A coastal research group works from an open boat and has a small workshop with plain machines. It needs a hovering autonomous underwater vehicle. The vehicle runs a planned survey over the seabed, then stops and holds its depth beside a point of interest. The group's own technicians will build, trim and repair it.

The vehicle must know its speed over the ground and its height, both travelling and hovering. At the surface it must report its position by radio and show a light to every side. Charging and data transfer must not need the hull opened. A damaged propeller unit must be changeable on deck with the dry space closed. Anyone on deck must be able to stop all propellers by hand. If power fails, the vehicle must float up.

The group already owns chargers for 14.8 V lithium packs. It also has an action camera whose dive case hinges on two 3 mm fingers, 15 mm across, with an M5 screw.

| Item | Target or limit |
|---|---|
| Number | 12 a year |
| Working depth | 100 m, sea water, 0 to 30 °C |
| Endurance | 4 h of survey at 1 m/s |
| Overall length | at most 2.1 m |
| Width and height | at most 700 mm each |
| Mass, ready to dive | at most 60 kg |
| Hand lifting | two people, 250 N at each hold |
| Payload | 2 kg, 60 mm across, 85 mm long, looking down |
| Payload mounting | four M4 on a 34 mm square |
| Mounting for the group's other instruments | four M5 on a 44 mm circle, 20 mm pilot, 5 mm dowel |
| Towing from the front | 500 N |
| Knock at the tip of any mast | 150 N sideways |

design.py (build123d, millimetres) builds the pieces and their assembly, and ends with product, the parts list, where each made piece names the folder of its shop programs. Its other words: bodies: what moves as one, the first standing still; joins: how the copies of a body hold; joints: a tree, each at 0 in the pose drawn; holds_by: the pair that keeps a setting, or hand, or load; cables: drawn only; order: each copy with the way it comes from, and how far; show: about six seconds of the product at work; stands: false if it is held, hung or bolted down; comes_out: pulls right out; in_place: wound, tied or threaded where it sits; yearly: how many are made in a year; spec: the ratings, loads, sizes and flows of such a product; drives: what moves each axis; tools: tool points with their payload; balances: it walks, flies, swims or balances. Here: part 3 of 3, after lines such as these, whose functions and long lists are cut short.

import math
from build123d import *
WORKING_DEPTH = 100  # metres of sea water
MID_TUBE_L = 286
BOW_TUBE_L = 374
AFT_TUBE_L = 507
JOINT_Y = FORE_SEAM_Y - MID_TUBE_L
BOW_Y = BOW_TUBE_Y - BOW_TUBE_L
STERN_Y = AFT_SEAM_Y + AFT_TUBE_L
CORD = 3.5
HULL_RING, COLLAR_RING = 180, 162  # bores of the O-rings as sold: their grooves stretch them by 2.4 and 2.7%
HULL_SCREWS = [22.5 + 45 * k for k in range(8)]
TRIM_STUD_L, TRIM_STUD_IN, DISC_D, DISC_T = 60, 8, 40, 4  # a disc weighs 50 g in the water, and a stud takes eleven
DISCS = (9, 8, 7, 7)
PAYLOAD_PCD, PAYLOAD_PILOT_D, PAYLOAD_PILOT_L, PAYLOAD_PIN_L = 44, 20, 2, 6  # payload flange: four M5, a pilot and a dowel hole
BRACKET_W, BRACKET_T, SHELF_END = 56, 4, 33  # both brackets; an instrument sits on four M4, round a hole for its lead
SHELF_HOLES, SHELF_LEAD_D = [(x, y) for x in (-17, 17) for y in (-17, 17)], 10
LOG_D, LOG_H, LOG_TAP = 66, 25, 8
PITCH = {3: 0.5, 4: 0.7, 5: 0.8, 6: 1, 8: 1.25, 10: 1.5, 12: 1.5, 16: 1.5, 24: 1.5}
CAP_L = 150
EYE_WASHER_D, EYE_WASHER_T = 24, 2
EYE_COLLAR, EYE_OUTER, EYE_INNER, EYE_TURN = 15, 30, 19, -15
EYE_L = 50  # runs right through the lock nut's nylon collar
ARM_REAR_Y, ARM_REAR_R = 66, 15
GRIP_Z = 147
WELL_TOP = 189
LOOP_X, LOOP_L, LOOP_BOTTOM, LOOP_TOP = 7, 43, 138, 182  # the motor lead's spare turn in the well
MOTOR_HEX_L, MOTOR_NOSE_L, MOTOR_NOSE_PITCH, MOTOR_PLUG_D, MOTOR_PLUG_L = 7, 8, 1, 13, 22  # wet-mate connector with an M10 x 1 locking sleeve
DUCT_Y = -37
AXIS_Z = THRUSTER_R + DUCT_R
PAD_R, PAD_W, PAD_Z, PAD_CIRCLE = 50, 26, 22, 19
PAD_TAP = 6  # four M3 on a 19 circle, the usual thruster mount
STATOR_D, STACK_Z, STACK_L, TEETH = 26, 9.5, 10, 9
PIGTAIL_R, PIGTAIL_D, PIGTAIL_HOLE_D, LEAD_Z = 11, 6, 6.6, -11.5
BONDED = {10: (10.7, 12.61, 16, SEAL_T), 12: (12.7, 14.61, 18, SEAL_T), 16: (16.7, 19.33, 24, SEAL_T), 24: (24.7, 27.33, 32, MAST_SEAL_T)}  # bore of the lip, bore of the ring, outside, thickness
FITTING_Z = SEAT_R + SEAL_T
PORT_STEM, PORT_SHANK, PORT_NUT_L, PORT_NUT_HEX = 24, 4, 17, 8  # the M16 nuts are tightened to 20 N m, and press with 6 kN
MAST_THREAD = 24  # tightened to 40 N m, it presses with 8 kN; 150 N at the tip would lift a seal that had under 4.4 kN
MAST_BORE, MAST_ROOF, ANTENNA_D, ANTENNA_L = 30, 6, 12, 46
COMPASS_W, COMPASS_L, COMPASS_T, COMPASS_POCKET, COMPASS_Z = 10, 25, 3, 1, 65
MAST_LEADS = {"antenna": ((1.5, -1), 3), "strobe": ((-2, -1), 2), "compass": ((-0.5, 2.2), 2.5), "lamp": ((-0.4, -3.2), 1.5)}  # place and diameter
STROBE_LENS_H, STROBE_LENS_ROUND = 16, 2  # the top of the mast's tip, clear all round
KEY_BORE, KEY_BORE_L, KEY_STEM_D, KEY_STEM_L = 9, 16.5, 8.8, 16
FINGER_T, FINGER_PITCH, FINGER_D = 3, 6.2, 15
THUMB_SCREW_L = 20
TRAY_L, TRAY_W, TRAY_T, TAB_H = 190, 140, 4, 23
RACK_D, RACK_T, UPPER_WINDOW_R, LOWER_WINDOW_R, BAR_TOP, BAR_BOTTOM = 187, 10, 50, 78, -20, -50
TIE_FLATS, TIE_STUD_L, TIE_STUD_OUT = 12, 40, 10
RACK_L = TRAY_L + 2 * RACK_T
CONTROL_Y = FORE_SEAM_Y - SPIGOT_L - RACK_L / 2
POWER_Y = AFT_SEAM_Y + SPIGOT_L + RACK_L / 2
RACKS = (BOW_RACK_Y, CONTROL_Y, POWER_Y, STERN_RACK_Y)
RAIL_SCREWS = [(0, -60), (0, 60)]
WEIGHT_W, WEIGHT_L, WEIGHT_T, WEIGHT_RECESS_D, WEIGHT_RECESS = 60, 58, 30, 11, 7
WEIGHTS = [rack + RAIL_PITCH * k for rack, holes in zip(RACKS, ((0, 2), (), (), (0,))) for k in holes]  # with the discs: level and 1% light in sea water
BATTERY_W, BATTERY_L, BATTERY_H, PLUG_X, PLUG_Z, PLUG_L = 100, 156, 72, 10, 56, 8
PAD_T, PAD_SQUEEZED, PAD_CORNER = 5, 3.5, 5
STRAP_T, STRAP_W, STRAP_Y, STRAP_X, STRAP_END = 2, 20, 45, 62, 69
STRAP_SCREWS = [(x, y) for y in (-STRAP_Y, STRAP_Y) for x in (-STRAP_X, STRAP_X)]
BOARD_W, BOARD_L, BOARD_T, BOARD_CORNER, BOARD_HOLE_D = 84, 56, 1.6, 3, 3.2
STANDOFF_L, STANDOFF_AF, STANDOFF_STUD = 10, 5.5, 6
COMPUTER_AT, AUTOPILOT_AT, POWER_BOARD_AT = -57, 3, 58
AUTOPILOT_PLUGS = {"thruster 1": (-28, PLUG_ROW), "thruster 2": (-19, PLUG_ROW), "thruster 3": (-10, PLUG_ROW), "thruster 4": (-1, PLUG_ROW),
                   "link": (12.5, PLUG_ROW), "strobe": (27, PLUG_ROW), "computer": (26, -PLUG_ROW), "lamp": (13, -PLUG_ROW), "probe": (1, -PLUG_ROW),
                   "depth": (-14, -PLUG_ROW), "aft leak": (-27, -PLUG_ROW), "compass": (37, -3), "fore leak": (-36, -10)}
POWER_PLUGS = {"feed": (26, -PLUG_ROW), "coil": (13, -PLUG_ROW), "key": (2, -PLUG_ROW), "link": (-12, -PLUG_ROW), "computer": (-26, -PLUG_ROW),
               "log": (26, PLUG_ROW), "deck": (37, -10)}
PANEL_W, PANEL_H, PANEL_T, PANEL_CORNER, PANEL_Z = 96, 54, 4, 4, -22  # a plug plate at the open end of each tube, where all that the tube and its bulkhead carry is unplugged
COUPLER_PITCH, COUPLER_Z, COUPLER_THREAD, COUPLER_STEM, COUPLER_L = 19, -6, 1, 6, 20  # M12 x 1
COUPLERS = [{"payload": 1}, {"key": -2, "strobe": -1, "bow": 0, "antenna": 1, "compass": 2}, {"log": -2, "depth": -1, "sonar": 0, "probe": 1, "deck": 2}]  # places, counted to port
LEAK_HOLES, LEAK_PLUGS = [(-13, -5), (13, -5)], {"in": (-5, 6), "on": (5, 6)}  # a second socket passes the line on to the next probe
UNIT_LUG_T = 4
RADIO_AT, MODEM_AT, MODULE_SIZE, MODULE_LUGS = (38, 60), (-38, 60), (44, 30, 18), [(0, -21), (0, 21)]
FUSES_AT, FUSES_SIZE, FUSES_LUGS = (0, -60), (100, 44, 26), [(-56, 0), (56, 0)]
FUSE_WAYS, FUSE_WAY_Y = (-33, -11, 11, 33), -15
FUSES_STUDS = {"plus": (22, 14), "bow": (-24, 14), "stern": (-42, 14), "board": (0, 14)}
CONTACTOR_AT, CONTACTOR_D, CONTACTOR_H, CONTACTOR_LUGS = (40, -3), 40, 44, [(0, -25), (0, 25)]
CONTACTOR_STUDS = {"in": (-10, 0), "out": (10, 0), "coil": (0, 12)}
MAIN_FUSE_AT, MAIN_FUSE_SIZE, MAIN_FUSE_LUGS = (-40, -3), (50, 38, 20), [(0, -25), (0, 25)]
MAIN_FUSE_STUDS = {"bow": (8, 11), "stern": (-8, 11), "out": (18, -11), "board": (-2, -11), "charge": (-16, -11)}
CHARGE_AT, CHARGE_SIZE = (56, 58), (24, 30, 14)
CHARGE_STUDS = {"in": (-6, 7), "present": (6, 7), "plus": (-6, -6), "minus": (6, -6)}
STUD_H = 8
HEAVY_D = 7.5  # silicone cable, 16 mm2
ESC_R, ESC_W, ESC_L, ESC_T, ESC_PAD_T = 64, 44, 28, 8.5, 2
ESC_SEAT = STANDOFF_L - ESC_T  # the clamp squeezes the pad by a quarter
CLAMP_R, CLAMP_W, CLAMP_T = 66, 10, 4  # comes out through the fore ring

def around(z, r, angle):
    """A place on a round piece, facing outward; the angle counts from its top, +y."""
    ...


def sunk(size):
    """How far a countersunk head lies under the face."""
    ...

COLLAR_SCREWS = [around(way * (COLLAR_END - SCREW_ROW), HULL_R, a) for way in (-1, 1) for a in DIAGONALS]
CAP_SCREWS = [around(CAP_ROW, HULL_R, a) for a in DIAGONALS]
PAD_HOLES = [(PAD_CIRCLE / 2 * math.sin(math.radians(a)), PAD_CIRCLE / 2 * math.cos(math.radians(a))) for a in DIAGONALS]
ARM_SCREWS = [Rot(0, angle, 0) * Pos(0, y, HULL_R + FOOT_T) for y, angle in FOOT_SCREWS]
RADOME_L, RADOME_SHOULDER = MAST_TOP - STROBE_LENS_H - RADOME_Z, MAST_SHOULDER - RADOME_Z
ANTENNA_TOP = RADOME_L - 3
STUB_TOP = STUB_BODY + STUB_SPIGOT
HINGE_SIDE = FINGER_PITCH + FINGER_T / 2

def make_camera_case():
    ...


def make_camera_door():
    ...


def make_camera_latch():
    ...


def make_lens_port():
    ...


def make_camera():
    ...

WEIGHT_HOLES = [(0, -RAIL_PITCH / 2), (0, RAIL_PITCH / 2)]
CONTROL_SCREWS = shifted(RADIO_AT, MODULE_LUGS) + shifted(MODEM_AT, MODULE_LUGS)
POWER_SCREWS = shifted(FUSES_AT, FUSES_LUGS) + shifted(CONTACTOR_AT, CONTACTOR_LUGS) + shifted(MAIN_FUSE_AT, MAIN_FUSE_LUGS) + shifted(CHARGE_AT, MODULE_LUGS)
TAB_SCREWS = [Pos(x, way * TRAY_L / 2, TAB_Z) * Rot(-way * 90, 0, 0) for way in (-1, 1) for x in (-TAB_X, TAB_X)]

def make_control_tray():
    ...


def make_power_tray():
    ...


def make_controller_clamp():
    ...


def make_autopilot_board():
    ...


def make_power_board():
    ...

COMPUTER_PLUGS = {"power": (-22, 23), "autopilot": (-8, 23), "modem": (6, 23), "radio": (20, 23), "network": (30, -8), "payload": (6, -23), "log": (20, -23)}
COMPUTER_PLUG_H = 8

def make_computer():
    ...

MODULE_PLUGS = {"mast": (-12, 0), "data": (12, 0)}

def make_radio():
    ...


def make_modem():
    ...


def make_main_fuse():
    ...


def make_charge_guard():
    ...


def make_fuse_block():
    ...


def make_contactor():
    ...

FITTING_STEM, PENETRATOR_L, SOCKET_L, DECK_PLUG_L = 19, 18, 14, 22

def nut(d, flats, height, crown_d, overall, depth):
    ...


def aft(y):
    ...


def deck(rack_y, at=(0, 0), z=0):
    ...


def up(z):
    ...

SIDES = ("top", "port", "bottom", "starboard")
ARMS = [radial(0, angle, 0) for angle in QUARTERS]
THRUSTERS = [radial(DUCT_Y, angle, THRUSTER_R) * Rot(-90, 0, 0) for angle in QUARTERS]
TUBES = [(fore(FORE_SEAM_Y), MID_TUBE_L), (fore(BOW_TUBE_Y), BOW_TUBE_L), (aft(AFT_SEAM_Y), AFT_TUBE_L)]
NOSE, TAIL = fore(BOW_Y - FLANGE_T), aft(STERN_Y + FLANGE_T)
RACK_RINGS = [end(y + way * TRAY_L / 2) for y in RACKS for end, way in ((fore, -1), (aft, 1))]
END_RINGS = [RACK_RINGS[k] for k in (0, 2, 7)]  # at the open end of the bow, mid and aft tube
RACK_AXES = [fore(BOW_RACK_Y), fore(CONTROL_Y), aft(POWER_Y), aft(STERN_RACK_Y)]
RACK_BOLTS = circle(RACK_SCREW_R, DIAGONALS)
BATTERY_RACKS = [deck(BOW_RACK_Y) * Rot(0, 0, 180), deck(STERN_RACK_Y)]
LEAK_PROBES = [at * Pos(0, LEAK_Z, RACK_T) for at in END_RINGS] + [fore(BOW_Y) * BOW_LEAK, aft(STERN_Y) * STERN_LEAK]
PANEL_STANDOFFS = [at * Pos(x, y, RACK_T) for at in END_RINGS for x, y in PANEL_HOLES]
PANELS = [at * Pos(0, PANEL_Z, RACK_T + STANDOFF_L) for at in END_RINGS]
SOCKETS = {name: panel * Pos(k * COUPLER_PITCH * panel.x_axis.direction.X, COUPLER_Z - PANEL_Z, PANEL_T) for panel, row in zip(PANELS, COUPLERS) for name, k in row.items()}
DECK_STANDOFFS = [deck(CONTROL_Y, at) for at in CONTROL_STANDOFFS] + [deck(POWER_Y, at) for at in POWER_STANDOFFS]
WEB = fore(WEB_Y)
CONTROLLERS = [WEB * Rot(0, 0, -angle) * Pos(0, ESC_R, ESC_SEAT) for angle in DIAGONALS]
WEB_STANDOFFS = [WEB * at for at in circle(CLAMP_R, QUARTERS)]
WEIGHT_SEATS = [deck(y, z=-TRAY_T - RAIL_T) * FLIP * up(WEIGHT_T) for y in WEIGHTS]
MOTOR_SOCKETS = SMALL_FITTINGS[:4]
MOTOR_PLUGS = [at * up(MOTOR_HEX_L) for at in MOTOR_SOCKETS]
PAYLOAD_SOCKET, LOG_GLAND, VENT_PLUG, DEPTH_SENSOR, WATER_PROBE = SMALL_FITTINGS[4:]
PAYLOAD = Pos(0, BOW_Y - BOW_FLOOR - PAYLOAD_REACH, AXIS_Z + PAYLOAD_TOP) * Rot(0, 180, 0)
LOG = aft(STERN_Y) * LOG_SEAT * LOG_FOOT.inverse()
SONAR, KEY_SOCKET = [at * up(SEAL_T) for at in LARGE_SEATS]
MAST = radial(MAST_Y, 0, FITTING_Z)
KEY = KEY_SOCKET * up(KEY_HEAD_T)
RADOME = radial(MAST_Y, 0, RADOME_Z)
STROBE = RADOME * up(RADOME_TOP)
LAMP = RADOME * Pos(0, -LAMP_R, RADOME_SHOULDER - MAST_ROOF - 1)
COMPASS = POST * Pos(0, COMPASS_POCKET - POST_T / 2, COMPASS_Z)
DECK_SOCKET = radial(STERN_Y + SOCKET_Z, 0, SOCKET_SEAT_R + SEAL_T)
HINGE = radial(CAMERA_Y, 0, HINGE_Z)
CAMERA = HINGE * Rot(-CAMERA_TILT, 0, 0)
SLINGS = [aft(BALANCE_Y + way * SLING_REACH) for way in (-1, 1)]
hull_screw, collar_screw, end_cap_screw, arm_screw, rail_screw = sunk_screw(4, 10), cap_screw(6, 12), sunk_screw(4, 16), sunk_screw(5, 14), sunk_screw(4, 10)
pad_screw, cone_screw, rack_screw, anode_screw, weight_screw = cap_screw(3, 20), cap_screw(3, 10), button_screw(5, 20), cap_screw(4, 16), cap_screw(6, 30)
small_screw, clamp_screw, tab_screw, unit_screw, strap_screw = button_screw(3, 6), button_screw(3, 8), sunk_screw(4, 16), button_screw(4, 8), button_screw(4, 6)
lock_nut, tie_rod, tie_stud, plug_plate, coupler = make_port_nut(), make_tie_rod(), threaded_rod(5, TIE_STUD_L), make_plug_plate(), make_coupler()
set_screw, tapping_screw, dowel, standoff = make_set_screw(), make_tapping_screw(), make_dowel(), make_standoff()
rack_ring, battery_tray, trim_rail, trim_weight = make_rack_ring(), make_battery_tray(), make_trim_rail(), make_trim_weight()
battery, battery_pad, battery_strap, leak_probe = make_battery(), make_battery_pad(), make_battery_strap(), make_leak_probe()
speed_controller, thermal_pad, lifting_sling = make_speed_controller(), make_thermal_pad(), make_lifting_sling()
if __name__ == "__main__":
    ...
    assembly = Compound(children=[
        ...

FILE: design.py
        HINGE * Rot(0, -90, 0) * up(HINGE_SIDE) * nut(5, 8, 4, 7.6, 10, 6),  # Dome nut-1
        CAMERA * make_camera_case(),  # Camera case-1
        CAMERA * make_camera_door(),  # Camera door-1
        CAMERA * make_camera_latch(),  # Camera latch-1
        CAMERA * make_lens_port(),  # Lens port-1
        CAMERA * make_camera(),  # Camera-1
        *[at * lifting_sling for at in SLINGS],  # Lifting sling
        *[at * up(-ESC_SEAT) * thermal_pad for at in CONTROLLERS],  # Thermal pad
        *[at * speed_controller for at in CONTROLLERS],  # Speed controller
        *[at * standoff for at in WEB_STANDOFFS + DECK_STANDOFFS + PANEL_STANDOFFS],  # Standoff
        WEB * up(STANDOFF_L) * make_controller_clamp(),  # Controller clamp-1
        *[at * up(STANDOFF_L + CLAMP_T) * clamp_screw for at in WEB_STANDOFFS],  # Clamp screw
        *[at * rack_ring for at in RACK_RINGS],  # Rack ring
        *[at * battery_tray for at in BATTERY_RACKS],  # Battery tray
        deck(CONTROL_Y) * make_control_tray(),  # Control tray-1
        deck(POWER_Y) * make_power_tray(),  # Power tray-1
        *[deck(y) * at * up(RACK_T - sunk(4)) * tab_screw for y in RACKS for at in TAB_SCREWS],  # Tab screw
        *[place * at * up(TIE_STUD_OUT - TRAY_L / 2) * tie_stud for place in RACK_AXES for at in RACK_BOLTS],  # Tie stud
        *[place * at * tie_rod for place in RACK_AXES for at in RACK_BOLTS],  # Tie rod
        *[place * at * up(RACK_T) * rack_screw for place in END_RINGS for at in RACK_BOLTS],  # Rack screw
        *[at * plug_plate for at in PANELS],  # Plug plate
        *[at * up(STANDOFF_L + PANEL_T) * clamp_screw for at in PANEL_STANDOFFS],  # Plate screw
        *[at * coupler for at in SOCKETS.values()],  # Coupler
        *[deck(y, z=-TRAY_T) * trim_rail for y in RACKS],  # Trim rail
        *[deck(y, at, -sunk(4)) * rail_screw for y in RACKS for at in RAIL_SCREWS],  # Rail screw
        *[at * trim_weight for at in WEIGHT_SEATS],  # Trim weight
        *[at * Pos(x, y, -WEIGHT_RECESS) * weight_screw for at in WEIGHT_SEATS for x, y in WEIGHT_HOLES],  # Weight screw
        *[at * battery_pad for at in BATTERY_RACKS],  # Battery pad
        *[at * up(PAD_SQUEEZED) * battery for at in BATTERY_RACKS],  # Battery
        *[at * Pos(0, y) * battery_strap for at in BATTERY_RACKS for y in (-STRAP_Y, STRAP_Y)],  # Battery strap
        *[at * Pos(x, y, STRAP_T) * strap_screw for at in BATTERY_RACKS for x, y in STRAP_SCREWS],  # Strap screw
        deck(CONTROL_Y, (0, COMPUTER_AT), STANDOFF_L) * make_computer(),  # Computer-1
        deck(CONTROL_Y, (0, AUTOPILOT_AT), STANDOFF_L) * make_autopilot_board(),  # Autopilot board-1
        deck(POWER_Y, (0, POWER_BOARD_AT), STANDOFF_L) * make_power_board(),  # Power board-1
        *[at * leak_probe for at in LEAK_PROBES],  # Leak probe
        *[at * up(STANDOFF_L + BOARD_T) * small_screw for at in DECK_STANDOFFS],  # Board screw
        *[at * Pos(x, y, BOARD_T) * clamp_screw for at in LEAK_PROBES for x, y in LEAK_HOLES],  # Probe screw
        deck(CONTROL_Y, RADIO_AT) * make_radio(),  # Radio-1
        deck(CONTROL_Y, MODEM_AT) * make_modem(),  # Acoustic modem-1
        deck(POWER_Y, FUSES_AT) * make_fuse_block(),  # Fuse block-1
        deck(POWER_Y, CONTACTOR_AT) * make_contactor(),  # Contactor-1
        deck(POWER_Y, MAIN_FUSE_AT) * make_main_fuse(),  # Main fuse-1
        deck(POWER_Y, CHARGE_AT) * make_charge_guard(),  # Charge guard-1
        *[deck(y, at, UNIT_LUG_T) * unit_screw for y, holes in ((CONTROL_Y, CONTROL_SCREWS), (POWER_Y, POWER_SCREWS)) for at in holes],  # Unit screw
    ])


def spot(place, x=0, y=0, z=0):
    """A point of a placed piece, counted from the hull's axis."""
    return (place * Pos(x, y, z)).position - Vector(0, 0, AXIS_Z)


def whole(point):
    return [round(v, 2) for v in Vector(point) + Vector(0, 0, AXIS_Z)]


def lead(d, colour, *corners):
    """A cable along straight runs, with a bend of just over three diameters at each corner."""
    corners = [Vector(c) for c in corners]
    ways = [(b - a).normalized() for a, b in zip(corners, corners[1:])]
    stations = [(corners[0], ways[0])]
    for corner, before, after in zip(corners[1:], ways, ways[1:]):
        reach = 3.3 * d * math.tan(math.radians(before.get_angle(after)) / 2)
        stations += [(corner - before * reach, before), (corner + after * reach, after)]
    stations.append((corners[-1], ways[-1]))
    return {"d": d, "finish": f"{colour} rubber", "through": [["hull", whole(at), [round(v, 3) for v in way]] for at, way in stations]}


def hanging(d, finish, *stations):
    return {"d": d, "finish": finish, "through": [["hull", whole(at), list(way)] for at, way in stations]}


def at_height(point, z):
    return Vector(point.X, point.Y, z)


def over(d, colour, start, end, z, *between):
    """A cable that rises from one terminal to the height z, and comes down on another."""
    return lead(d, colour, start, at_height(start, z), *between, at_height(end, z), end)


def terminals(rack_y, at, z, plugs):
    return {name: spot(deck(rack_y, at, z), *xy) for name, xy in plugs.items()}


BOARD_TOP = STANDOFF_L + BOARD_T
pilot = terminals(CONTROL_Y, (0, AUTOPILOT_AT), BOARD_TOP, AUTOPILOT_PLUGS)
power = terminals(POWER_Y, (0, POWER_BOARD_AT), BOARD_TOP, POWER_PLUGS)
host = terminals(CONTROL_Y, (0, COMPUTER_AT), BOARD_TOP + COMPUTER_PLUG_H, COMPUTER_PLUGS)
radio = terminals(CONTROL_Y, RADIO_AT, MODULE_SIZE[2] + STUD_H, MODULE_PLUGS)
modem = terminals(CONTROL_Y, MODEM_AT, MODULE_SIZE[2] + STUD_H, MODULE_PLUGS)
fuses = terminals(POWER_Y, FUSES_AT, FUSES_SIZE[2] + STUD_H, {**FUSES_STUDS, **{k: (x, FUSE_WAY_Y) for k, x in enumerate(FUSE_WAYS)}})
relay = terminals(POWER_Y, CONTACTOR_AT, CONTACTOR_H + STUD_H, CONTACTOR_STUDS)

charge = terminals(POWER_Y, CHARGE_AT, CHARGE_SIZE[2] + STUD_H, CHARGE_STUDS)
main = terminals(POWER_Y, MAIN_FUSE_AT, MAIN_FUSE_SIZE[2] + STUD_H, MAIN_FUSE_STUDS)


def slack(x, y, far_y, top, floor):
    """The corners of a service loop, which hangs from the height top to the height floor."""
    return (x, y, top), (x, y, floor), (x, far_y, floor), (x, far_y, top)


def battery_lead(rack, x, colour, end, *between):
    start = spot(BATTERY_RACKS[rack], x, -BATTERY_L / 2 - PLUG_L, PAD_SQUEEZED + PLUG_Z)
    out = start + Vector(0, -math.copysign(30, start.Y), 0)
    return lead(HEAVY_D, colour, start, out, *between, at_height(end, between[-1][2]), end)


def motor_lead(k):
    """From the stator to its plug. Its spare turn in the well lets the arm lift 100 off the collar, so that fingers reach the plug's sleeve."""
    y = DUCT_Y + LEAD_Z
    turn = ((0, y, WELL_TOP), (-LOOP_X, y, LOOP_BOTTOM), (0, y + LOOP_L, LOOP_BOTTOM), (0, y + LOOP_L, LOOP_TOP), (LOOP_X, y - 1, LOOP_TOP))
    return lead(6, "black", spot(THRUSTERS[k], 0, PIGTAIL_R + PIGTAIL_D / 2, LEAD_Z), *[spot(ARMS[k], *corner) for corner in turn],
                spot(MOTOR_PLUGS[k], z=MOTOR_PLUG_L + 4), spot(MOTOR_PLUGS[k], z=MOTOR_PLUG_L))


def motor_tail(k):
    """From the motor's socket to its speed controller."""
    end = spot(CONTROLLERS[k], -14, -9, ESC_T)
    return lead(6, "black", *inboard(MOTOR_SOCKETS[k], FITTING_STEM, 11), end - Vector(0, 25, 0), end)


def controller_feed(k, way):
    end = spot(CONTROLLERS[k], 0, -ESC_L / 2, ESC_T / 2)
    turn = spot(CONTROLLERS[k], 0, 26 - ESC_R, ESC_T / 2)
    return lead(5.5, "red", fuses[way], at_height(fuses[way], 10), (fuses[way].X, 170, 10), (turn.X, 70, turn.Z), turn, end)


def pulse_lead(k, *between):
    start, end = pilot[f"thruster {k + 1}"], spot(CONTROLLERS[k], 10, -8, ESC_T)
    return lead(2.5, "white", start, at_height(start, between[0][2]), *between, end - Vector(0, 15, 0), end)


def leak_plug(k, name):
    """A socket of a leak probe, and a point in front of it."""
    return [spot(LEAK_PROBES[k], *LEAK_PLUGS[name], z) for z in (BOARD_T, BOARD_T + 15)]


def leak_leads(probe, end, *between):
    """Sense and ground wire of a leak probe, side by side; end is a socket of the probe before it or of the autopilot."""
    corners = (*leak_plug(probe, "in"), *between, *end[::-1])
    return [lead(1.5, colour, *[Vector(corner) + Vector(x, 0, 0) for corner in corners]) for colour, x in (("yellow", 1.25), ("black", -1.25))]


def plugged(name, d, colour, turn_y, *corners, x=0):
    """A lead of a tube or bulkhead: it turns at turn_y into its coupler on the plug plate."""
    end = spot(SOCKETS[name], z=COUPLER_L) + Vector(x, 0, 0)
    return lead(d, colour, *corners, (end.X, turn_y, end.Z), end)


def harness(name, d, colour, end, *between, x=0):
    """From the back of a coupler, up in front of the battery or computer, and along the racks."""
    start = spot(SOCKETS[name], z=-COUPLER_L) + Vector(x, 0, 0)
    out = start - Vector(0, math.copysign(3.3 * d + 0.5, start.Y), 0)
    return lead(d, colour, start, out, (between[0][0], out.Y, between[0][2]), *between, at_height(end, between[-1][2]), end)


def mast_lead(name, coupler, start, z, shift=0):
    """Down the mast, ahead through the notch of the rack's ring, and out of the tube's open end."""
    (at, d), x, y = MAST_LEADS[name], spot(SOCKETS[coupler]).X + shift, JOINT_Y - 6
    foot = spot(MAST, *at, z - FITTING_Z)
    return plugged(coupler, d, "black", y, *start, spot(MAST, *at, STUB_TOP + 4), foot, (x / 3, JOINT_Y + 30, z), (x, y, 45), x=shift)


def inboard(place, stem_l, run):
    """The inner end of a fitting, and a point further in."""
    return spot(place, z=-stem_l), spot(place, z=-stem_l - run)


def names(piece, *numbers):
    return [f"{piece}-{n}" for n in numbers]


def batch(piece, k, count, first=0):
    """The k-th set of count copies."""
    return names(piece, *range(first + k * count + 1, first + (k + 1) * count + 1))


def seals(name, *numbers):
    return names(f"{name} seal ring", *numbers) + names(f"{name} seal lip", *numbers)


def put(copies, way, travel=40):
    return {"put": [copies] if isinstance(copies, str) else copies, "from": [round(v, 4) for v in way], "travel": travel}


def outward(place):
    return place.z_axis.direction


def one_by_one(copies, places, travel=30):
    return [put(copy, outward(place), travel) for copy, place in zip(copies, places)]


def group(name, *steps):
    return {"group": name, "steps": list(steps)}


def first(copy):
    return {"put": [copy]}


AHEAD, ASTERN, ABOVE, BELOW = (0, -1, 0), (0, 1, 0), (0, 0, 1), (0, 0, -1)


def propeller_of(k):
    return f"{('Right', 'Left')[k % 2]} propeller-{k // 2 + 1}"


def rotor_of(k):
    return [*[f"{piece}-{k + 1}" for piece in ("Magnet ring", "Rotor hub", "Shaft", "Thrust washer", "Shaft collar", "Set screw")], propeller_of(k), *batch("Propeller screw", k, 2)]


def thruster_of(k):
    return [*[f"{piece}-{k + 1}" for piece in ("Duct", "Motor base", "Nose cone", "Tail cone", "Stator")], *batch("Bush", k, 2), *batch("Strut screw", k, 4), *batch("Cone screw", k, 2), *rotor_of(k)]


def arm_steps(k):
    n, side, out = k + 1, SIDES[k], outward(ARMS[k])
    return [group(f"{side} arm", first(f"Arm-{n}"), put(thruster_of(k), out), put(batch("Pad screw", k, 4), -out, 130)),
            put(f"Dowel-{n}", out), put(seals("Small", n), out), put(f"Motor socket-{n}", out), put(f"Motor plug-{n}", out), put(f"@{side} arm", out, 50),
            *one_by_one(batch("Arm screw", k, 4), [ARMS[k] * at for at in ARM_SCREWS], 25)]


def sealed(name, piece, o_rings, *more):
    """A piece with its O-rings."""
    return group(name, first(piece), {"put": o_rings, "in_place": "opened"}, *more)  # they are stretched over the spigot, never cut


def hull_screws(k):
    return one_by_one(batch("Hull screw", k, 8), [TUBES[k // 2][0] * around(0, 0, angle) for angle in HULL_SCREWS])


def rack_steps(k, name, tray_copy, *loads):
    """Studs, the loaded tray with its inboard ring, tie rods, and the outboard ring."""
    way, root, far = (AHEAD, 2 * k + 1, 2 * k) if RACKS[k] < 0 else (ASTERN, 2 * k, 2 * k + 1)
    back, weights = -Vector(way), [n for n, y in enumerate(WEIGHTS) if abs(y - RACKS[k]) < TRAY_L / 2]
    return [group(name, first(tray_copy), put(f"Trim rail-{k + 1}", BELOW), put(batch("Rail screw", k, 2), ABOVE), put(f"Rack ring-{root + 1}", back), put(batch("Tab screw", root, 2), back),
                  *[step for n in weights for step in (put(f"Trim weight-{n + 1}", BELOW), put(batch("Weight screw", n, 2), BELOW))], *loads),
            put(batch("Tie stud", k, 4), way), put(f"@{name}", way), put(batch("Tie rod", k, 4), way, RACK_L), put(f"Rack ring-{far + 1}", way), put(batch("Tab screw", far, 2), way)]


def end_steps(k, name, way):
    """What the outermost ring in a tube carries: rack screws, leak probe and plug plate."""
    couplers = batch("Coupler", 0, len(COUPLERS[k]), sum(map(len, COUPLERS[:k])))
    return [put(batch("Rack screw", k, 4), way), put(f"Leak probe-{k + 1}", way), put(batch("Probe screw", k, 2), way), put(batch("Standoff", k, 4, 16), way),
            group(name, first(f"Plug plate-{k + 1}"), *[put(copy, way) for copy in couplers]), put(f"@{name}", way), put(batch("Plate screw", k, 4), way)]


def port_steps(seat, nut_copy, mouth, *copies):
    """Seal and fitting from outside, and the nut from the tube's mouth."""
    out = outward(seat)
    return [*[put(copy, out) for copy in copies], {"put": [nut_copy], "path": [[round(-25 * v, 4) for v in out], [0, 150 * mouth, 0]]}]


def battery_steps(k):
    return [put(copies, ABOVE, 150) for copies in (f"Battery pad-{k + 1}", f"Battery-{k + 1}", batch("Battery strap", k, 2), batch("Strap screw", k, 4))]


def wet_face_steps(k, way):
    """A bulkhead's anode, and its two stacks of trim discs."""
    stacks = [step for n in (2 * k, 2 * k + 1) for step in (put(f"Trim stud-{n + 1}", way), *[put(copy, way, TRIM_STUD_L) for copy in batch("Trim disc", 0, DISCS[n], sum(DISCS[:n]))],
                                                            put(f"Trim washer-{n + 1}", way, TRIM_STUD_L), put(f"Trim nut-{n + 1}", way, TRIM_STUD_L))]
    return [put(f"Anode-{k + 1}", way, 50), put(f"Anode screw-{k + 1}", way, 50), *stacks]


def dry_face_steps(k, way):
    """A bulkhead's leak probe."""
    return [put(f"Leak probe-{k + 4}", way, 80), put(batch("Probe screw", k + 3, 2), way, 80)]


def made(name, material, finish):
    return {name: {"folder": name.lower().replace(" ", "_"), "material": material, "finish": finish}}


def bought(name, what, finish="stainless steel", **more):
    return {name: {"bought": what, "finish": finish, **more}}


def male(d, length, start=0, pitch=None):
    return {"male": True, "d": d, "pitch": pitch or PITCH[d], "from": [0, 0, -start], "to": [0, 0, -length]}


def female(d, place, depth, pitch=None):
    return {"male": False, "d": d, "pitch": pitch or PITCH[d], "from": list(place.position), "to": list((place * up(-depth)).position)}


ALLOY, SHEET, ACETAL = "aluminium 6061-T6", "aluminium 5052-H32", "acetal (POM)"
RED, ANODISED, BLACK, BLUE = "#e3243b paint", "#2a2b2e anodised", "#232427 plastic", "#7396d2 plastic"
CAMERA_SET = f"action camera 4K with its own cell, in a {WORKING_DEPTH} m dive case"
THRUSTER = "ducted thruster 97 mm, flooded brushless motor 14.8 V 390 W, 52 N, with its lead and a right- and a left-hand propeller"
PIECES = [
    # Threads and screw seats are left bare, so that the screws bond every section of the hull to the two anodes
    made("Collar", ALLOY, ANODISED), made("Bow bulkhead", ALLOY, ANODISED), made("Stern bulkhead", ALLOY, ANODISED),
    *[made(name, ALLOY, RED) for name in ("Fore ring", "Aft ring", "Joint ring", "Mid tube", "Bow tube", "Aft tube")],
    made("Nose cap", ACETAL, BLACK), made("Tail cap", ACETAL, BLACK),
    *[made(name, "ASA", BLACK) for name in ("Arm", "Radome", "Mast foot", "Compass post", "Camera mount")],
    *[made(name, ALLOY, ANODISED) for name in ("Mast stub", "Mast nut", "Key socket", "Port nut")], made("Key", ALLOY, "#8a6a45 anodised"),
    made("Payload bracket", SHEET, ANODISED), made("Log bracket", SHEET, ANODISED), made("Strobe lens", "PC", "clear"),
    made("Rack ring", ACETAL, "white plastic"), made("Tie rod", ALLOY, "aluminium"), made("Battery pad", "foam", "black rubber"),
    *[made(name, SHEET, "aluminium") for name in ("Battery tray", "Control tray", "Power tray", "Battery strap", "Controller clamp", "Plug plate")],
    made("Trim rail", "mild steel S235", "zinc steel"), made("Trim weight", "mild steel S235", "zinc steel"),
    *[made(name, "FR4", "green plastic") for name in ("Autopilot board", "Power board", "Leak probe")],
    *[bought(name, THRUSTER, finish, material=material, grams=grams) for name, finish, material, grams in (
        ("Duct", BLACK, "PC", 100), ("Motor base", BLACK, "PC", 17), ("Nose cone", BLACK, "PC", 22), ("Tail cone", BLACK, "PC", 22),
        ("Right propeller", BLUE, "PC", 13), ("Left propeller", BLUE, "PC", 13), ("Bush", "dark grey plastic", ACETAL, 0.22), ("Rotor hub", ANODISED, "anodised aluminium", 10),
        ("Stator", "copper", "epoxy-coated steel and copper", 42), ("Magnet ring", "nickel", "epoxy-coated steel and NdFeB", 40))],
    *[bought(name, THRUSTER, finish, material="stainless steel 316", grams=grams) for name, finish, grams in (
        ("Shaft", "stainless steel", 6.4), ("Shaft collar", "stainless steel", 4.2), ("Thrust washer", "stainless steel", 0.45), ("Set screw", "stainless steel", 0.2),
        ("Propeller screw", "stainless steel", 0.5), ("Cone screw", "stainless steel", 0.9), ("Strut screw", "blackened steel", 0.8))],
    *[bought(name, what, "black rubber", material="rubber NBR") for name, what in (
        ("Hull O-ring", f"ORING {HULL_RING}x{CORD}"), ("Collar O-ring", f"ORING {COLLAR_RING}x{CORD}"), ("Key O-ring", "ORING 6x1.5"))],
    # Collar, pad and arm screws, and the port and mast nuts, have a nylon locking patch; the other wet screws go in with anti-seize paste
    *[bought(name, what, finish, material="stainless steel 316") for name, what, finish in (
        ("Hull screw", "ISO10642 M4x10", RED), ("Collar screw", "ISO4762 M6x12", "blackened steel"), ("End cap screw", "ISO10642 M4x16", "blackened steel"),
        ("Arm screw", "ISO10642 M5x14", "blackened steel"))],
    *[bought(name, what, material="stainless steel 316") for name, what in (
        ("Pad screw", "ISO4762 M3x20"), ("Dowel", "ISO2338 5x12"), ("Anode screw", "ISO4762 M4x16"), ("Dome nut", "DIN1587 M5"), ("Eye nut", "ISO7040 M8"),
        ("Log screw", "ISO7380 M4x10"), ("Bracket screw", "ISO7380 M5x12"), ("Trim stud", f"ROD M5x{TRIM_STUD_L}"), ("Trim washer", "ISO7089 M5"), ("Trim nut", "ISO7040 M5"),
        ("Clamp screw", "ISO7380 M3x8"), ("Tab screw", "ISO10642 M4x16"), ("Tie stud", f"ROD M5x{TIE_STUD_L}"), ("Rack screw", "ISO7380 M5x20"), ("Plate screw", "ISO7380 M3x8"),
        ("Rail screw", "ISO10642 M4x10"), ("Weight screw", "ISO4762 M6x30"), ("Strap screw", "ISO7380 M4x6"), ("Board screw", "ISO7380 M3x6"), ("Probe screw", "ISO7380 M3x8"),
        ("Unit screw", "ISO7380 M4x8"))],
    bought("Key magnet", "MAGNET 5x3", "nickel"), bought("Status lamp", "LED 5", "white plastic"),
    bought("Strobe", "side-emitting white power LED, 3.2 V 0.7 A, 200 lm, on an 11 mm metal-core board", "white plastic", material="aluminium and PC", grams=1),
    bought("Standoff", "hexagon spacer M3 x 10, stud and socket, brass", "brass", material="brass", grams=2.2, threads=[male(3, STANDOFF_STUD), female(3, up(STANDOFF_L), STANDOFF_STUD)]),
    bought("Eye bolt", f"marine eye bolt M8 x {EYE_L}, 140 kg, stainless A4", material="stainless steel 316", grams=39, threads=[male(8, EYE_L)]),
    bought("Eye washer", "large washer ISO 7093 M8, 8.4 x 24 x 2, stainless A4", material="stainless steel 316", grams=6),
    *[bought(f"{name} seal {part}", f"bonded seal M{size}, {BONDED[size][0]} x {BONDED[size][2]} x {BONDED[size][3]}, nitrile, 400 bar", finish, material=material, grams=round(share * grams, 2))
      for name, size, grams in (("Small", 10, 1.1), ("Deck", 12, 1.3), ("Large", 16, 2), ("Mast", MAST_THREAD, 3.6))
      for part, finish, material, share in (("ring", "stainless steel", "stainless steel 316", 0.93), ("lip", "black rubber", "rubber NBR", 0.07))],
    *[bought(name, what, finish, material=material, grams=grams, threads=[male(d, length)]) for name, what, finish, material, grams, d, length in (
        ("Penetrator", "cable penetrator M10 with compression gland for 6 mm cable, 300 m", ANODISED, "anodised aluminium", 12, 10, FITTING_STEM),
        ("Vent plug", "pressure relief valve M10, 1 bar, with vacuum test port", ANODISED, "anodised aluminium", 13, 10, FITTING_STEM),
        ("Depth sensor", "depth sensor 30 bar M10, I2C, 3.3 V", ANODISED, "anodised aluminium", 14, 10, FITTING_STEM),
        ("Water probe", "conductivity and temperature sensor M10, I2C, 3.3 V", BLACK, "acetal", 14, 10, FITTING_STEM),
        ("Payload socket", "wet-mate bulkhead connector M10, 6 pins, 3 A, with its blanking cap", "black rubber", "stainless steel 316", 30, 10, FITTING_STEM),
        ("Transducer", "acoustic modem transducer 25 kHz, M16 stem", BLACK, "polyurethane", 70, 16, PORT_STEM),
        ("Deck socket", "wet-mate bulkhead connector M12, 8 pins, 10 A", "black rubber", "stainless steel 316", 35, 12, FITTING_STEM),
        ("Thumb screw", "camera thumb screw M5 x 20", BLACK, "stainless steel 316", 10, 5, THUMB_SCREW_L))],
    bought("Motor socket", "wet-mate bulkhead connector M10, 3 pins, 30 A, 300 m, with its tails", material="stainless steel 316", grams=24,
           threads=[male(10, FITTING_STEM), male(10, -MOTOR_HEX_L, -MOTOR_HEX_L - MOTOR_NOSE_L, MOTOR_NOSE_PITCH)]),
    bought("Motor plug", "keyed wet-mate cable plug with locking sleeve, 3 pins, 30 A, moulded on the thruster's lead", BLACK, material="polyurethane and acetal", grams=5,
           threads=[female(10, up(MOTOR_NOSE_L + 1), MOTOR_NOSE_L + 1, MOTOR_NOSE_PITCH)]),
    bought("Coupler", "panel coupler M12 x 1 with a keyed screw plug in each end, 10 A, multi-pin or coaxial", "nickel", material="brass and PA6", grams=18,
           threads=[male(12, COUPLER_STEM, pitch=COUPLER_THREAD)]),
    bought("Doppler log", "Doppler velocity log and altimeter, four beams, 1 MHz, 50 m, 10 to 30 V 4 W, with its lead", BLACK, material="polyurethane", grams=170,
           threads=[female(4, Pos(*at), LOG_TAP) for at in SHELF_HOLES]),
    bought("Trim disc", "plastic-coated lead trim disc 40 x 4, 55 g", "dark grey plastic", material="lead", grams=55),
    bought("Deck plug", "wet-mate cable plug with locking sleeve, 8 pins, 10 A", "#2b2f45 plastic", material="neoprene and acetal", grams=15),
    bought("Mast potting", "potting epoxy, poured round the mast's leads", BLACK, material="epoxy", grams=2),
    bought("Anode", "zinc disc anode 36 x 10", "zinc", material="zinc", grams=71),
    bought("Lifting sling", "polypropylene webbing sling 50 x 3 for a 200 mm hull, with a buckle and two sewn grips, 100 kg", BLACK, material="polypropylene", grams=150),
    bought("Antenna", "helical antenna on a hollow former, GNSS and 868 MHz", "grey plastic", material="plastic", grams=7),
    bought("Compass", "potted three-axis compass module, I2C, 3.3 V", BLACK, material="epoxy", grams=3),
    bought("Reed switch", "potted reed switch 8 x 9.5, 1 A 30 V", BLACK, material="epoxy", grams=1),
    *[bought(name, CAMERA_SET, finish, material=material, grams=grams) for name, finish, material, grams in (
        ("Camera case", "clear", "PC", 60), ("Camera door", "clear", "PC", 22), ("Camera latch", BLACK, "PC", 5), ("Lens port", BLACK, "PC", 13), ("Camera", "#8d949a plastic", "PC-ABS", 84))],
    bought("Battery", "lithium-ion battery 14.8 V 26 Ah, 4S10P of 20 A cells, 120 A continuous, with fuse, protection board and thermistor", "blue plastic", material="cells in a PVC sleeve", grams=2400),
    bought("Speed controller", "brushless speed controller 7 to 26 V 40 A, reversible, sensorless, with current shunt and a current limit set to 28 A", "dark blue plastic", material="potted board", grams=25),
    bought("Thermal pad", "self-adhesive thermal pad 44 x 28 x 2, 3 W/mK", "grey rubber", material="filled silicone rubber", grams=6),
    bought("Computer", "single-board computer 5 V 6 W with Ethernet", "green plastic", material="FR4", grams=65),
    bought("Radio", "GNSS receiver and 868 MHz radio module 5 V 1 W", "aluminium", material="aluminium", grams=45),
    bought("Acoustic modem", "acoustic modem module 5 V 2 W", "aluminium", material="aluminium", grams=50),
    bought("Fuse block", "fuse block 32 V 150 A with negative bus and four 35 A blade fuses", BLACK, material="PBT-GF30", grams=180),
    bought("Contactor", "sealed contactor 150 A, coil 15 V 2 W", BLACK, material="PBT-GF30", grams=190),
    bought("Charge guard", "ideal diode module 32 V 15 A with a charger-present output", BLACK, material="PBT-GF30", grams=25),
    bought("Main fuse", "fuse holder 32 V with a 150 A bolt-down fuse, and taps with a 3 A and a 15 A blade fuse", "red plastic", material="PBT-GF30", grams=65),
]
pieces = {name: entry for piece in PIECES for name, entry in piece.items()}
pieces["Duct"]["threads"] = [female(3, around(PAD_Z, PAD_R, 0) * Pos(*at), PAD_TAP) for at in PAD_HOLES]
pieces["Mast stub"]["threads"] = [male(MAST_THREAD, PORT_STEM, PORT_SHANK)]
pieces["Mast nut"]["threads"] = [female(MAST_THREAD, up(0), PORT_NUT_L)]
pieces["Key socket"]["threads"] = [male(16, PORT_STEM, PORT_SHANK)]
pieces["Port nut"]["threads"] = [female(16, up(0), PORT_NUT_L)]
CAMERA_COPIES = ["Camera case-1", "Camera door-1", "Camera latch-1", "Lens port-1", "Camera-1"]
PROPELLERS = [f"{side} propeller" for side in SIDES]


def thrust(*turns):
    """Turns of the top, port, bottom and starboard propeller; ahead is positive."""
    return {name: 360 * turn * (-1, 1)[k % 2] for k, (name, turn) in enumerate(zip(PROPELLERS, turns))}


product = {
    "name": "Hovering autonomous underwater vehicle",
    "yearly": 12,
    "pieces": pieces,
    "bodies": {"hull": ["Collar-1"], **{f"{side} rotor": rotor_of(k) for k, side in enumerate(SIDES)}, "camera": CAMERA_COPIES, "key": ["Key-1", "Key magnet-1", "Key O-ring-1"]},
    "joins": [*[[copy, "Collar-1", "press"] for copy in batch("Dowel", 0, 4)],  # m6, in a hole reamed 0.02 under
              *[[copy, "Radome-1", "glue"] for copy in ("Mast stub-1", "Antenna-1", "Strobe-1", "Strobe lens-1", "Status lamp-1")],
              ["Compass post-1", "Mast stub-1", "glue"], ["Compass-1", "Compass post-1", "glue"],
              *[[f"Thermal pad-{n}", other, "glue"] for n in (1, 2, 3, 4) for other in ("Collar-1", f"Speed controller-{n}")],  # only tacky: the clamp holds them
              *[[f"Battery pad-{n}", f"Battery tray-{n}", "glue"] for n in (1, 2)],
              ["Mast foot-1", "Mid tube-1", "glue"], ["Mast potting-1", "Mast stub-1", "glue"],  # poured: it fills the bore and grips the leads
              ["Reed switch-1", "Key socket-1", "glue"], ["Key magnet-1", "Key-1", "glue"], ["Camera mount-1", "Bow tube-1", "glue"],
              ["Lifting sling-1", "Mid tube-1", "press"], ["Lifting sling-2", "Aft tube-1", "press"],  # drawn tight by their buckles
              ["Deck plug-1", "Deck socket-1", "press"]],  # pushed on and locked by its sleeve; a blanking plug takes its place for a dive
    "joints": [*[{"name": name, "type": "hinge", "on": "hull", "moves": f"{side} rotor", "at": whole(spot(at, z=STACK_Z)), "axis": [0, 1, 0]}
                 for name, side, at in zip(PROPELLERS, SIDES, THRUSTERS)],
               {"name": "camera tilt", "type": "hinge", "on": "hull", "moves": "camera", "at": whole(spot(HINGE)), "axis": [1, 0, 0], "range": [-70, 70],
                "holds_by": ["Camera mount-1", "Camera case-1"]},
               {"name": "key", "type": "slide", "on": "hull", "moves": "key", "at": whole(spot(KEY)), "axis": [-1, 0, 0], "range": [0, KEY_STEM_L + 2], "comes_out": True,
                "holds_by": ["Key O-ring-1", "Key socket-1"]}],
    # Rated: 390 W, 26.4 A. Peak: the controllers' limit of 28 A
    "drives": [{"joint": name, "by": [f"Stator-{n}", f"Magnet ring-{n}"], "rated": 0.47, "peak": 0.5, "speed": 21000, "brake": False} for n, name in enumerate(PROPELLERS, 1)],
    "tools": [{"on": "Payload bracket-1", "at": whole(spot(PAYLOAD, z=BRACKET_T)), "payload_kg": 2}],  # the bow's trim discs make room for its weight in the water, a bow weight for more
    "balances": True,  # it swims
    # Battery rail, 14.8 V, 114 A peak: two fused batteries (120 A each, so that either carries it alone; 16 mm2) > main fuse 150 A > contactor 150 A > fuse block 150 A
    #   > four 40 A speed controllers (35 A fuse, twin 2.5 mm2 each), which measure their current and hold it to 28 A > 30 A wet-mate connectors > three-core motor leads > stators.
    #   The motors have no brakes or encoders: the controllers commutate from back-EMF.
    # Board feed, 14.8 V, 1.5 A: 3 A blade fuse on the main fuse's holder, and negative bus > power board > load switch, on only while the contactor is in
    #   > 1 A fuse > Doppler log, whose data go to the computer.
    # 5 V rail, 3 A: power board > computer (> radio, acoustic modem, payload socket), autopilot, status lamp and strobe (0.7 A for 0.1 s in every 2 s).
    #   The key or the deck lead wakes it; the autopilot keeps it on until the computer has shut down. After that the batteries feed only a divider, 0.15 mA.
    # 3.3 V rail, 0.1 A: autopilot > inertial sensor, compass, depth sensor, water probe, and two chains of leak probes (mid tube > bow tube > bow bulkhead;
    #   aft tube > stern bulkhead). Four pulse leads: autopilot > speed controllers.
    # Stop circuit: power board > reed switch (closed by the key) > contactor coil > transistor, which the autopilot holds on through the link.
    #   Pulling the key cuts all four drives and the Doppler log, so all deck work is done with the key out. A reset of the autopilot cuts them too.
    #   On a leak, a low battery or excess depth the autopilot keeps the contactor in, and drives to the surface on all four thrusters: 208 N, 106 A.
    # Deck lead: Ethernet to the computer, and 16.8 V, 10 A through the charge guard (a diode that keeps the socket's pins dead) and a 15 A blade fuse to the batteries.
    # No two sockets of the power board take the same plug, so each of its leads fits in one place only.
    # The racks are wired before their tubes go on. What a tube or bulkhead carries is plugged into the plate at that tube's open end, so a tube slides off with its own leads;
    #   the loops of a bulkhead's leads let it out by 130 first. Service loops let the hull part by 130 ahead of the collar, for the speed controllers,
    #   and at the joint ring, where the bow's battery, payload and leak leads are unplugged.
    "cables": [
        battery_lead(0, -PLUG_X, "red", main["bow"], (10, -461, -28), (61, -458, -45), (61, -454, 33), (10, -451, 41), (15, -217, 35), *slack(5, -135, -75, 31, -55), (4, 200, 34), (-33, 262, 35)),
        battery_lead(0, PLUG_X, "black", fuses["bow"], (-10, -462, -36), (-61, -458, -44), (-61, -454, 32), (-8, -450, 32), (-5, -200, 34), *slack(-5, -135, -75, 31, -59), (-5, 190, 33), (-24, 222, 28)),
        battery_lead(1, PLUG_X, "red", main["stern"], (-48, 355, 22)),
        battery_lead(1, -PLUG_X, "black", fuses["stern"], (-60, 365, 32), (-60, 300, 32)),
        over(HEAVY_D, "red", main["out"], relay["in"], 37),
        over(HEAVY_D, "red", relay["out"], fuses["plus"], 37),
        *[controller_feed(k, way) for k, way in enumerate((2, 3, 0, 1))],
        *[motor_lead(k) for k in range(4)],
        *[motor_tail(k) for k in range(4)],
        pulse_lead(0, (-28, -203, 12), *slack(38, -140, -110, 34, -34)),
        pulse_lead(1, (-19, -190, 0), *slack(45, -140, -110, 25, -34)),
        pulse_lead(2, (-8, -200, -4), *slack(-44, -142, -113, 39, -28)),
        pulse_lead(3, (-1, -190, -10), *slack(-40, -140, -110, 36, -50)),
        over(3, "red", main["board"], power["feed"], -6, (-8, 314, -9)),
        over(3, "black", fuses["board"], power["feed"], 6, (10, 300, 6)),
        over(3, "orange", relay["coil"], power["coil"], 22),
        over(4, "grey", power["link"], pilot["link"], 18, (-4, 200, 18), (10, 10, 8), *slack(13, -75, -135, 26, -60), (13, -190, 18)),
        over(4, "orange", power["computer"], host["power"], 4, (-9, 290, 9), (-3, 200, -1), (-10, 9, 6), *slack(-13, -74, -134, 26, -52), (-27, -200, 25)),
        over(3, "grey", pilot["computer"], host["autopilot"], -12),
        over(3, "grey", radio["data"], host["radio"], -2),
        over(3, "grey", modem["data"], host["modem"], 14),
        over(4, "red", charge["plus"], main["charge"], 14, (0, 325, 14)),
        over(4, "black", charge["minus"], fuses["board"], 46, (57, 294, 52)),
        over(2, "white", charge["present"], power["deck"], -8),
        plugged("payload", 5, "blue", BOW_Y + 78, *inboard(PAYLOAD_SOCKET, FITTING_STEM, 17), at_height(spot(PAYLOAD_SOCKET, z=-36), -72), (COUPLER_PITCH, BOW_Y + 78, -72)),
        plugged("bow", 4, "blue", JOINT_Y - 10, *inboard(SOCKETS["payload"], COUPLER_L, 14), (19, -663, 38), (0, -500, 42), (0, -467, 42), (0, -467, -62), (0, -436, -62)),
        harness("bow", 4, "blue", host["payload"], (0, -340, 22), (5, -326, 52)),
        *leak_leads(3, leak_plug(0, "on"), (12, -754, 10), (7, -725, 9)),
        *leak_leads(0, leak_plug(1, "on"), (65, -700, 4), (68, -442, 4), (44, -440, -58), (50, -428, 50), (56, -412, 40), (40, -410, -58)),
        *leak_leads(1, (pilot["fore leak"], at_height(pilot["fore leak"], -6)), (65, -402, -6), (65, -375, -6), (62, -350, -6), (-30, -305, -6)),
        mast_lead("antenna", "antenna", inboard(RADOME * Pos(3.2, 0, ANTENNA_TOP), ANTENNA_L, 10), 66),
        mast_lead("strobe", "strobe", inboard(STROBE, 0, 70), 66, -2),
        mast_lead("lamp", "strobe", inboard(LAMP, 4, 10), 70, 2),
        mast_lead("compass", "compass", inboard(COMPASS * Pos(0, -COMPASS_T), COMPASS_L / 2, 10), 62),
        plugged("key", 3, "orange", JOINT_Y - 6, *inboard(KEY_SOCKET, PORT_STEM, 10.5), (-66, JOINT_Y - 6, 0)),
        harness("antenna", 3, "black", radio["mast"], (21, -330, 22)),
        harness("strobe", 2, "black", pilot["strobe"], (-21, -330, 22), (20, -275, 26), x=-2),
        harness("strobe", 1.5, "black", pilot["lamp"], (-17, -330, 16), (8, -310, 14), x=2),
        harness("compass", 2.5, "black", pilot["compass"], (38, -330, 16)),
        harness("key", 3, "orange", power["key"], (-42, -330, 17), (-38, -200, 18), *slack(-36, -148, -74, 26, -51), (-32, 10, 5), (-20, 204, 4), (-8, 260, 27)),
        plugged("sonar", 4, "black", STERN_Y - 4, *inboard(SONAR, PORT_STEM, 13.5), (0, 250, 63), (0, 290, 91.5), (0, 585, 91.5), (0, 625, 63), (0, STERN_Y - 4, 63)),  # taped under the tube's roof
        plugged("deck", 6, "blue", STERN_Y + 3, *inboard(DECK_SOCKET, FITTING_STEM, 20), (-20, 682, -48), (38, 675, -52)),
        plugged("log", 6, "black", STERN_Y + 3, spot(LOG), spot(LOG, z=18), spot(LOG_GLAND, z=42), *inboard(LOG_GLAND, FITTING_STEM, 21), (29, 675, -3), (-38, 703, -56)),
        plugged("depth", 3, "green", STERN_Y - 7, *inboard(DEPTH_SENSOR, FITTING_STEM, 12), (-62, 684, -45), (-18, 669, -54)),
        plugged("probe", 3, "green", STERN_Y - 7, *inboard(WATER_PROBE, FITTING_STEM, 12), (55, 683, -48), (17, 665, -55)),
        harness("deck", 5, "blue", host["network"], (29, 570, 41), (22, 430, 39), (24, 211, 40), (21, 12, 30), *slack(19, -75, -135, 34, -57), (21, -200, 34), (24, -290, 39), x=-2.6),
        harness("deck", 5, "red", charge["in"], (41, 570, 41), (30, 430, 36), (30, 398, 32), x=2.6),
        harness("sonar", 4, "black", modem["mast"], (-1, 570, 45), (-10, 421, 46), (-14, 189, 41), (-16, 8, 27), *slack(-19, -74, -134, 30, -47), (-22, -188, 31)),
        harness("log", 3, "grey", host["log"], (-40, 570, 38), (-24, 429, 40), (-21, 217, 41), (-24, 9, 30), *slack(-25, -76, -137, 38, -53), (-20, -200, 40), (15, -335, 3), x=-2),
        harness("log", 3, "orange", power["log"], (-36, 570, 38), (-18, 430, 38), (0, 395, 32), x=2),
        harness("depth", 3, "green", pilot["depth"], (-19, 570, 38), (-10, 430, 42), (14, 215, 43), (30, 120, 4), (28, 10, 6), *slack(27, -75, -135, 30, -56), (20, -200, 10), (-14, -270, 8)),
        harness("probe", 3, "green", pilot["probe"], (19, 570, 37), (12, 430, 42), (18, 215, 43), (36, 120, -2), (34, 10, 0), *slack(33, -75, -135, 29, -47), (20, -200, 5), (8, -253, 5)),
        *leak_leads(4, leak_plug(2, "on"), (1, 682, 34), (-10, 667, 2), (-10, 651, -64)),
        *leak_leads(2, (pilot["aft leak"], at_height(pilot["aft leak"], 0)), (-65, 636, -4), (-65, 600, -4), (-65, 190, -4), (-34, 120, -8), (-34, 10, -8), *slack(-30, -75, -135, 30, -54), (-40, -200, 0)),
        hanging(11, "#7f9fd6 rubber", (spot(DECK_SOCKET, z=SOCKET_L + DECK_PLUG_L), (0, 0, 1)), ((-24, 672, 149), (-0.6, -0.8, 0)), ((-58, 600, 131), (-0.3, -0.9, -0.3)),
                ((-96, 491, 106), (-0.3, -0.8, -0.45)), ((-121, 428, 43), (-0.3, -0.45, -0.85)), ((-142, 409, -24), (-0.45, -0.1, -0.9)), ((-215, 401, -83), (-1, -0.1, -0.25))),
        hanging(3, "white plastic", (spot(HINGE, 0, -FINGER_D / 2, -1), (0, -1, -0.3)), ((-3, -850, 103), (0, -1, -0.3)), ((-4, -895, 88), (0, -1, -0.5)), ((-4, -935, 62), (0, -1, -0.9)),
                ((-2, -960, 30), (0, -0.55, -1)), (spot(NOSE, 0, 3, CAP_L + EYE_WASHER_T + 6), (0, -0.4, -1))),
    ],
    "order": [
        first("Collar-1"),
        put(batch("Thermal pad", 0, 4), AHEAD, 120), put(batch("Speed controller", 0, 4), AHEAD, 120), put(batch("Standoff", 0, 4), AHEAD, 120),
        put("Controller clamp-1", AHEAD, 120), put(batch("Clamp screw", 0, 4), AHEAD, 120),
        *[step for k in range(4) for step in arm_steps(k)],
        sealed("fore ring", "Fore ring-1", batch("Collar O-ring", 0, 2) + batch("Hull O-ring", 0, 2)), put("@fore ring", AHEAD, 50),
        sealed("aft ring", "Aft ring-1", batch("Collar O-ring", 1, 2) + batch("Hull O-ring", 4, 2)), put("@aft ring", ASTERN, 50),

        *one_by_one(batch("Collar screw", 0, 8), [aft(0) * at for at in COLLAR_SCREWS]),
        *rack_steps(1, "control rack", "Control tray-1", put(batch("Standoff", 0, 8, 4), ABOVE, 150), put(["Computer-1", "Autopilot board-1", "Radio-1", "Acoustic modem-1"], ABOVE, 150),
                    put(batch("Board screw", 0, 8) + batch("Unit screw", 0, 4), ABOVE, 150)),
        *end_steps(1, "mid plate", AHEAD),
        *rack_steps(2, "power rack", "Power tray-1", put(batch("Standoff", 0, 4, 12), ABOVE, 150), put(["Power board-1", "Fuse block-1", "Contactor-1", "Main fuse-1", "Charge guard-1"], ABOVE, 150),
                    put(batch("Board screw", 2, 4) + batch("Unit screw", 0, 8, 4), ABOVE, 150)),
        *rack_steps(3, "stern rack", "Battery tray-2", *battery_steps(1)), *end_steps(2, "stern plate", ASTERN),
        group("radome", first("Radome-1"), put("Antenna-1", BELOW, 230), put("Status lamp-1", BELOW, 190), put("Strobe-1", ABOVE), put("Strobe lens-1", ABOVE)),
        group("mast", first("Mast stub-1"), put("Compass post-1", ABOVE), put("Compass-1", AHEAD), put("@radome", ABOVE, 120), {"put": ["Mast potting-1"], "in_place": "poured"}),
        group("key socket", first("Key socket-1"), put("Reed switch-1", -outward(KEY))),
        group("mid section", first("Mid tube-1"), *port_steps(MAST, "Mast nut-1", 1, seals("Mast", 1), "Mast foot-1", "@mast"), *port_steps(KEY, "Port nut-2", 1, seals("Large", 2), "@key socket")),
        put("@mid section", AHEAD, MID_TUBE_L + 10), *hull_screws(0), put("Lifting sling-1", AHEAD, 100),
        sealed("joint ring", "Joint ring-1", batch("Hull O-ring", 0, 4, 2)), put("@joint ring", AHEAD, 50), *hull_screws(1),
        *rack_steps(0, "bow rack", "Battery tray-1", *battery_steps(0)), *end_steps(0, "bow plate", AHEAD),
        put("Bow tube-1", AHEAD, BOW_TUBE_L), *hull_screws(2),
        sealed("bow", "Bow bulkhead-1", batch("Hull O-ring", 3, 2), put(seals("Small", 5), AHEAD, 50), put("Payload socket-1", AHEAD, 70), *wet_face_steps(0, AHEAD),
               put("Payload bracket-1", AHEAD, 50), put(batch("Bracket screw", 0, 4), AHEAD, 120), *dry_face_steps(0, ASTERN)),
        put("@bow", AHEAD, 50), *hull_screws(3),
        group("aft section", first("Aft tube-1"), *port_steps(SONAR, "Port nut-1", -1, seals("Large", 1), "Transducer-1")), put("@aft section", ASTERN, AFT_TUBE_L), *hull_screws(4),
        put("Lifting sling-2", ASTERN, 450),
        group("log", first("Log bracket-1"), put("Doppler log-1", -outward(LOG)), put(batch("Log screw", 0, 4), outward(LOG), 60)),
        sealed("stern", "Stern bulkhead-1", batch("Hull O-ring", 5, 2), *[put(seals("Small", n), ASTERN) for n in (6, 7, 8, 9)],
               put(["Penetrator-1", "Vent plug-1", "Depth sensor-1", "Water probe-1"], ASTERN), *wet_face_steps(1, ASTERN), put(seals("Deck", 1), ABOVE), put("Deck socket-1", ABOVE),
               put("@log", ASTERN, 60), put(batch("Bracket screw", 2, 2), ASTERN, 90), *dry_face_steps(1, AHEAD)),
        put("@stern", ASTERN, 50), *hull_screws(5),
        sealed("key", "Key-1", ["Key O-ring-1"], put("Key magnet-1", -outward(KEY))), put("@key", outward(KEY)),
        group("nose", first("Nose cap-1"), put("Eye washer-1", AHEAD), put("Eye bolt-1", AHEAD, 50), put("Eye washer-2", ASTERN, CAP_L), put("Eye nut-1", ASTERN, CAP_L)),
        put("@nose", AHEAD, 100), *one_by_one(batch("End cap screw", 0, 4), [NOSE * at for at in CAP_SCREWS]),
        put("Tail cap-1", ASTERN, CAP_L + 10), *one_by_one(batch("End cap screw", 1, 4), [TAIL * at for at in CAP_SCREWS]),
        put("Deck plug-1", ABOVE),
        put("Camera mount-1", ABOVE), put(CAMERA_COPIES, ABOVE), put("Dome nut-1", (-1, 0, 0)), put("Thumb screw-1", (1, 0, 0)),
    ],
    "show": [{"move": {"camera tilt": 45}, "seconds": 0.7}, {"move": {"camera tilt": 0}, "seconds": 0.7},
             {"move": thrust(3, 3, 3, 3), "seconds": 1.6, "steady": True},  # ahead
             {"move": thrust(5, 3, 1, 3), "seconds": 1.1, "steady": True},  # pitch down
             {"move": thrust(5, 5, 1, 1), "seconds": 1.1, "steady": True},  # turn to starboard
             {"move": thrust(3, 3, -1, -1), "seconds": 1.1, "steady": True}],  # astern, to stop and hold
    "stands": False,  # out of the water it lies in saddles
    # The mass is an estimate: the vehicle weighs just under the sea water that it displaces. The watts are the mean of a survey at about 1.2 m/s.
    "spec": {"size": [607, 1824, 624], "grams": 52000, "volts": 14.8, "watts": 150, "ip": 68, "depth_m": WORKING_DEPTH, "run_hours": 4, "mates": [["Bow bulkhead-1", f"PCD {PAYLOAD_PCD}"]],
             "loads": [{"on": "Duct-1", "newtons": 52, "way": [0, -1, 0], "at": whole(spot(THRUSTERS[0], z=PAD_Z))},
                       {"on": "Arm-2", "newtons": 250, "way": [0, 0, 1], "at": whole(spot(ARMS[1], 0, ARM_REAR_Y, GRIP_Z))},
                       {"on": "Strobe lens-1", "newtons": 150, "way": [1, 0, 0], "at": whole(spot(RADOME, z=RADOME_L + STROBE_LENS_H - 5))},
                       {"on": "Eye bolt-1", "newtons": 500, "way": [0, -1, 0], "at": whole(spot(NOSE, z=CAP_L + EYE_OUTER))}]},
}
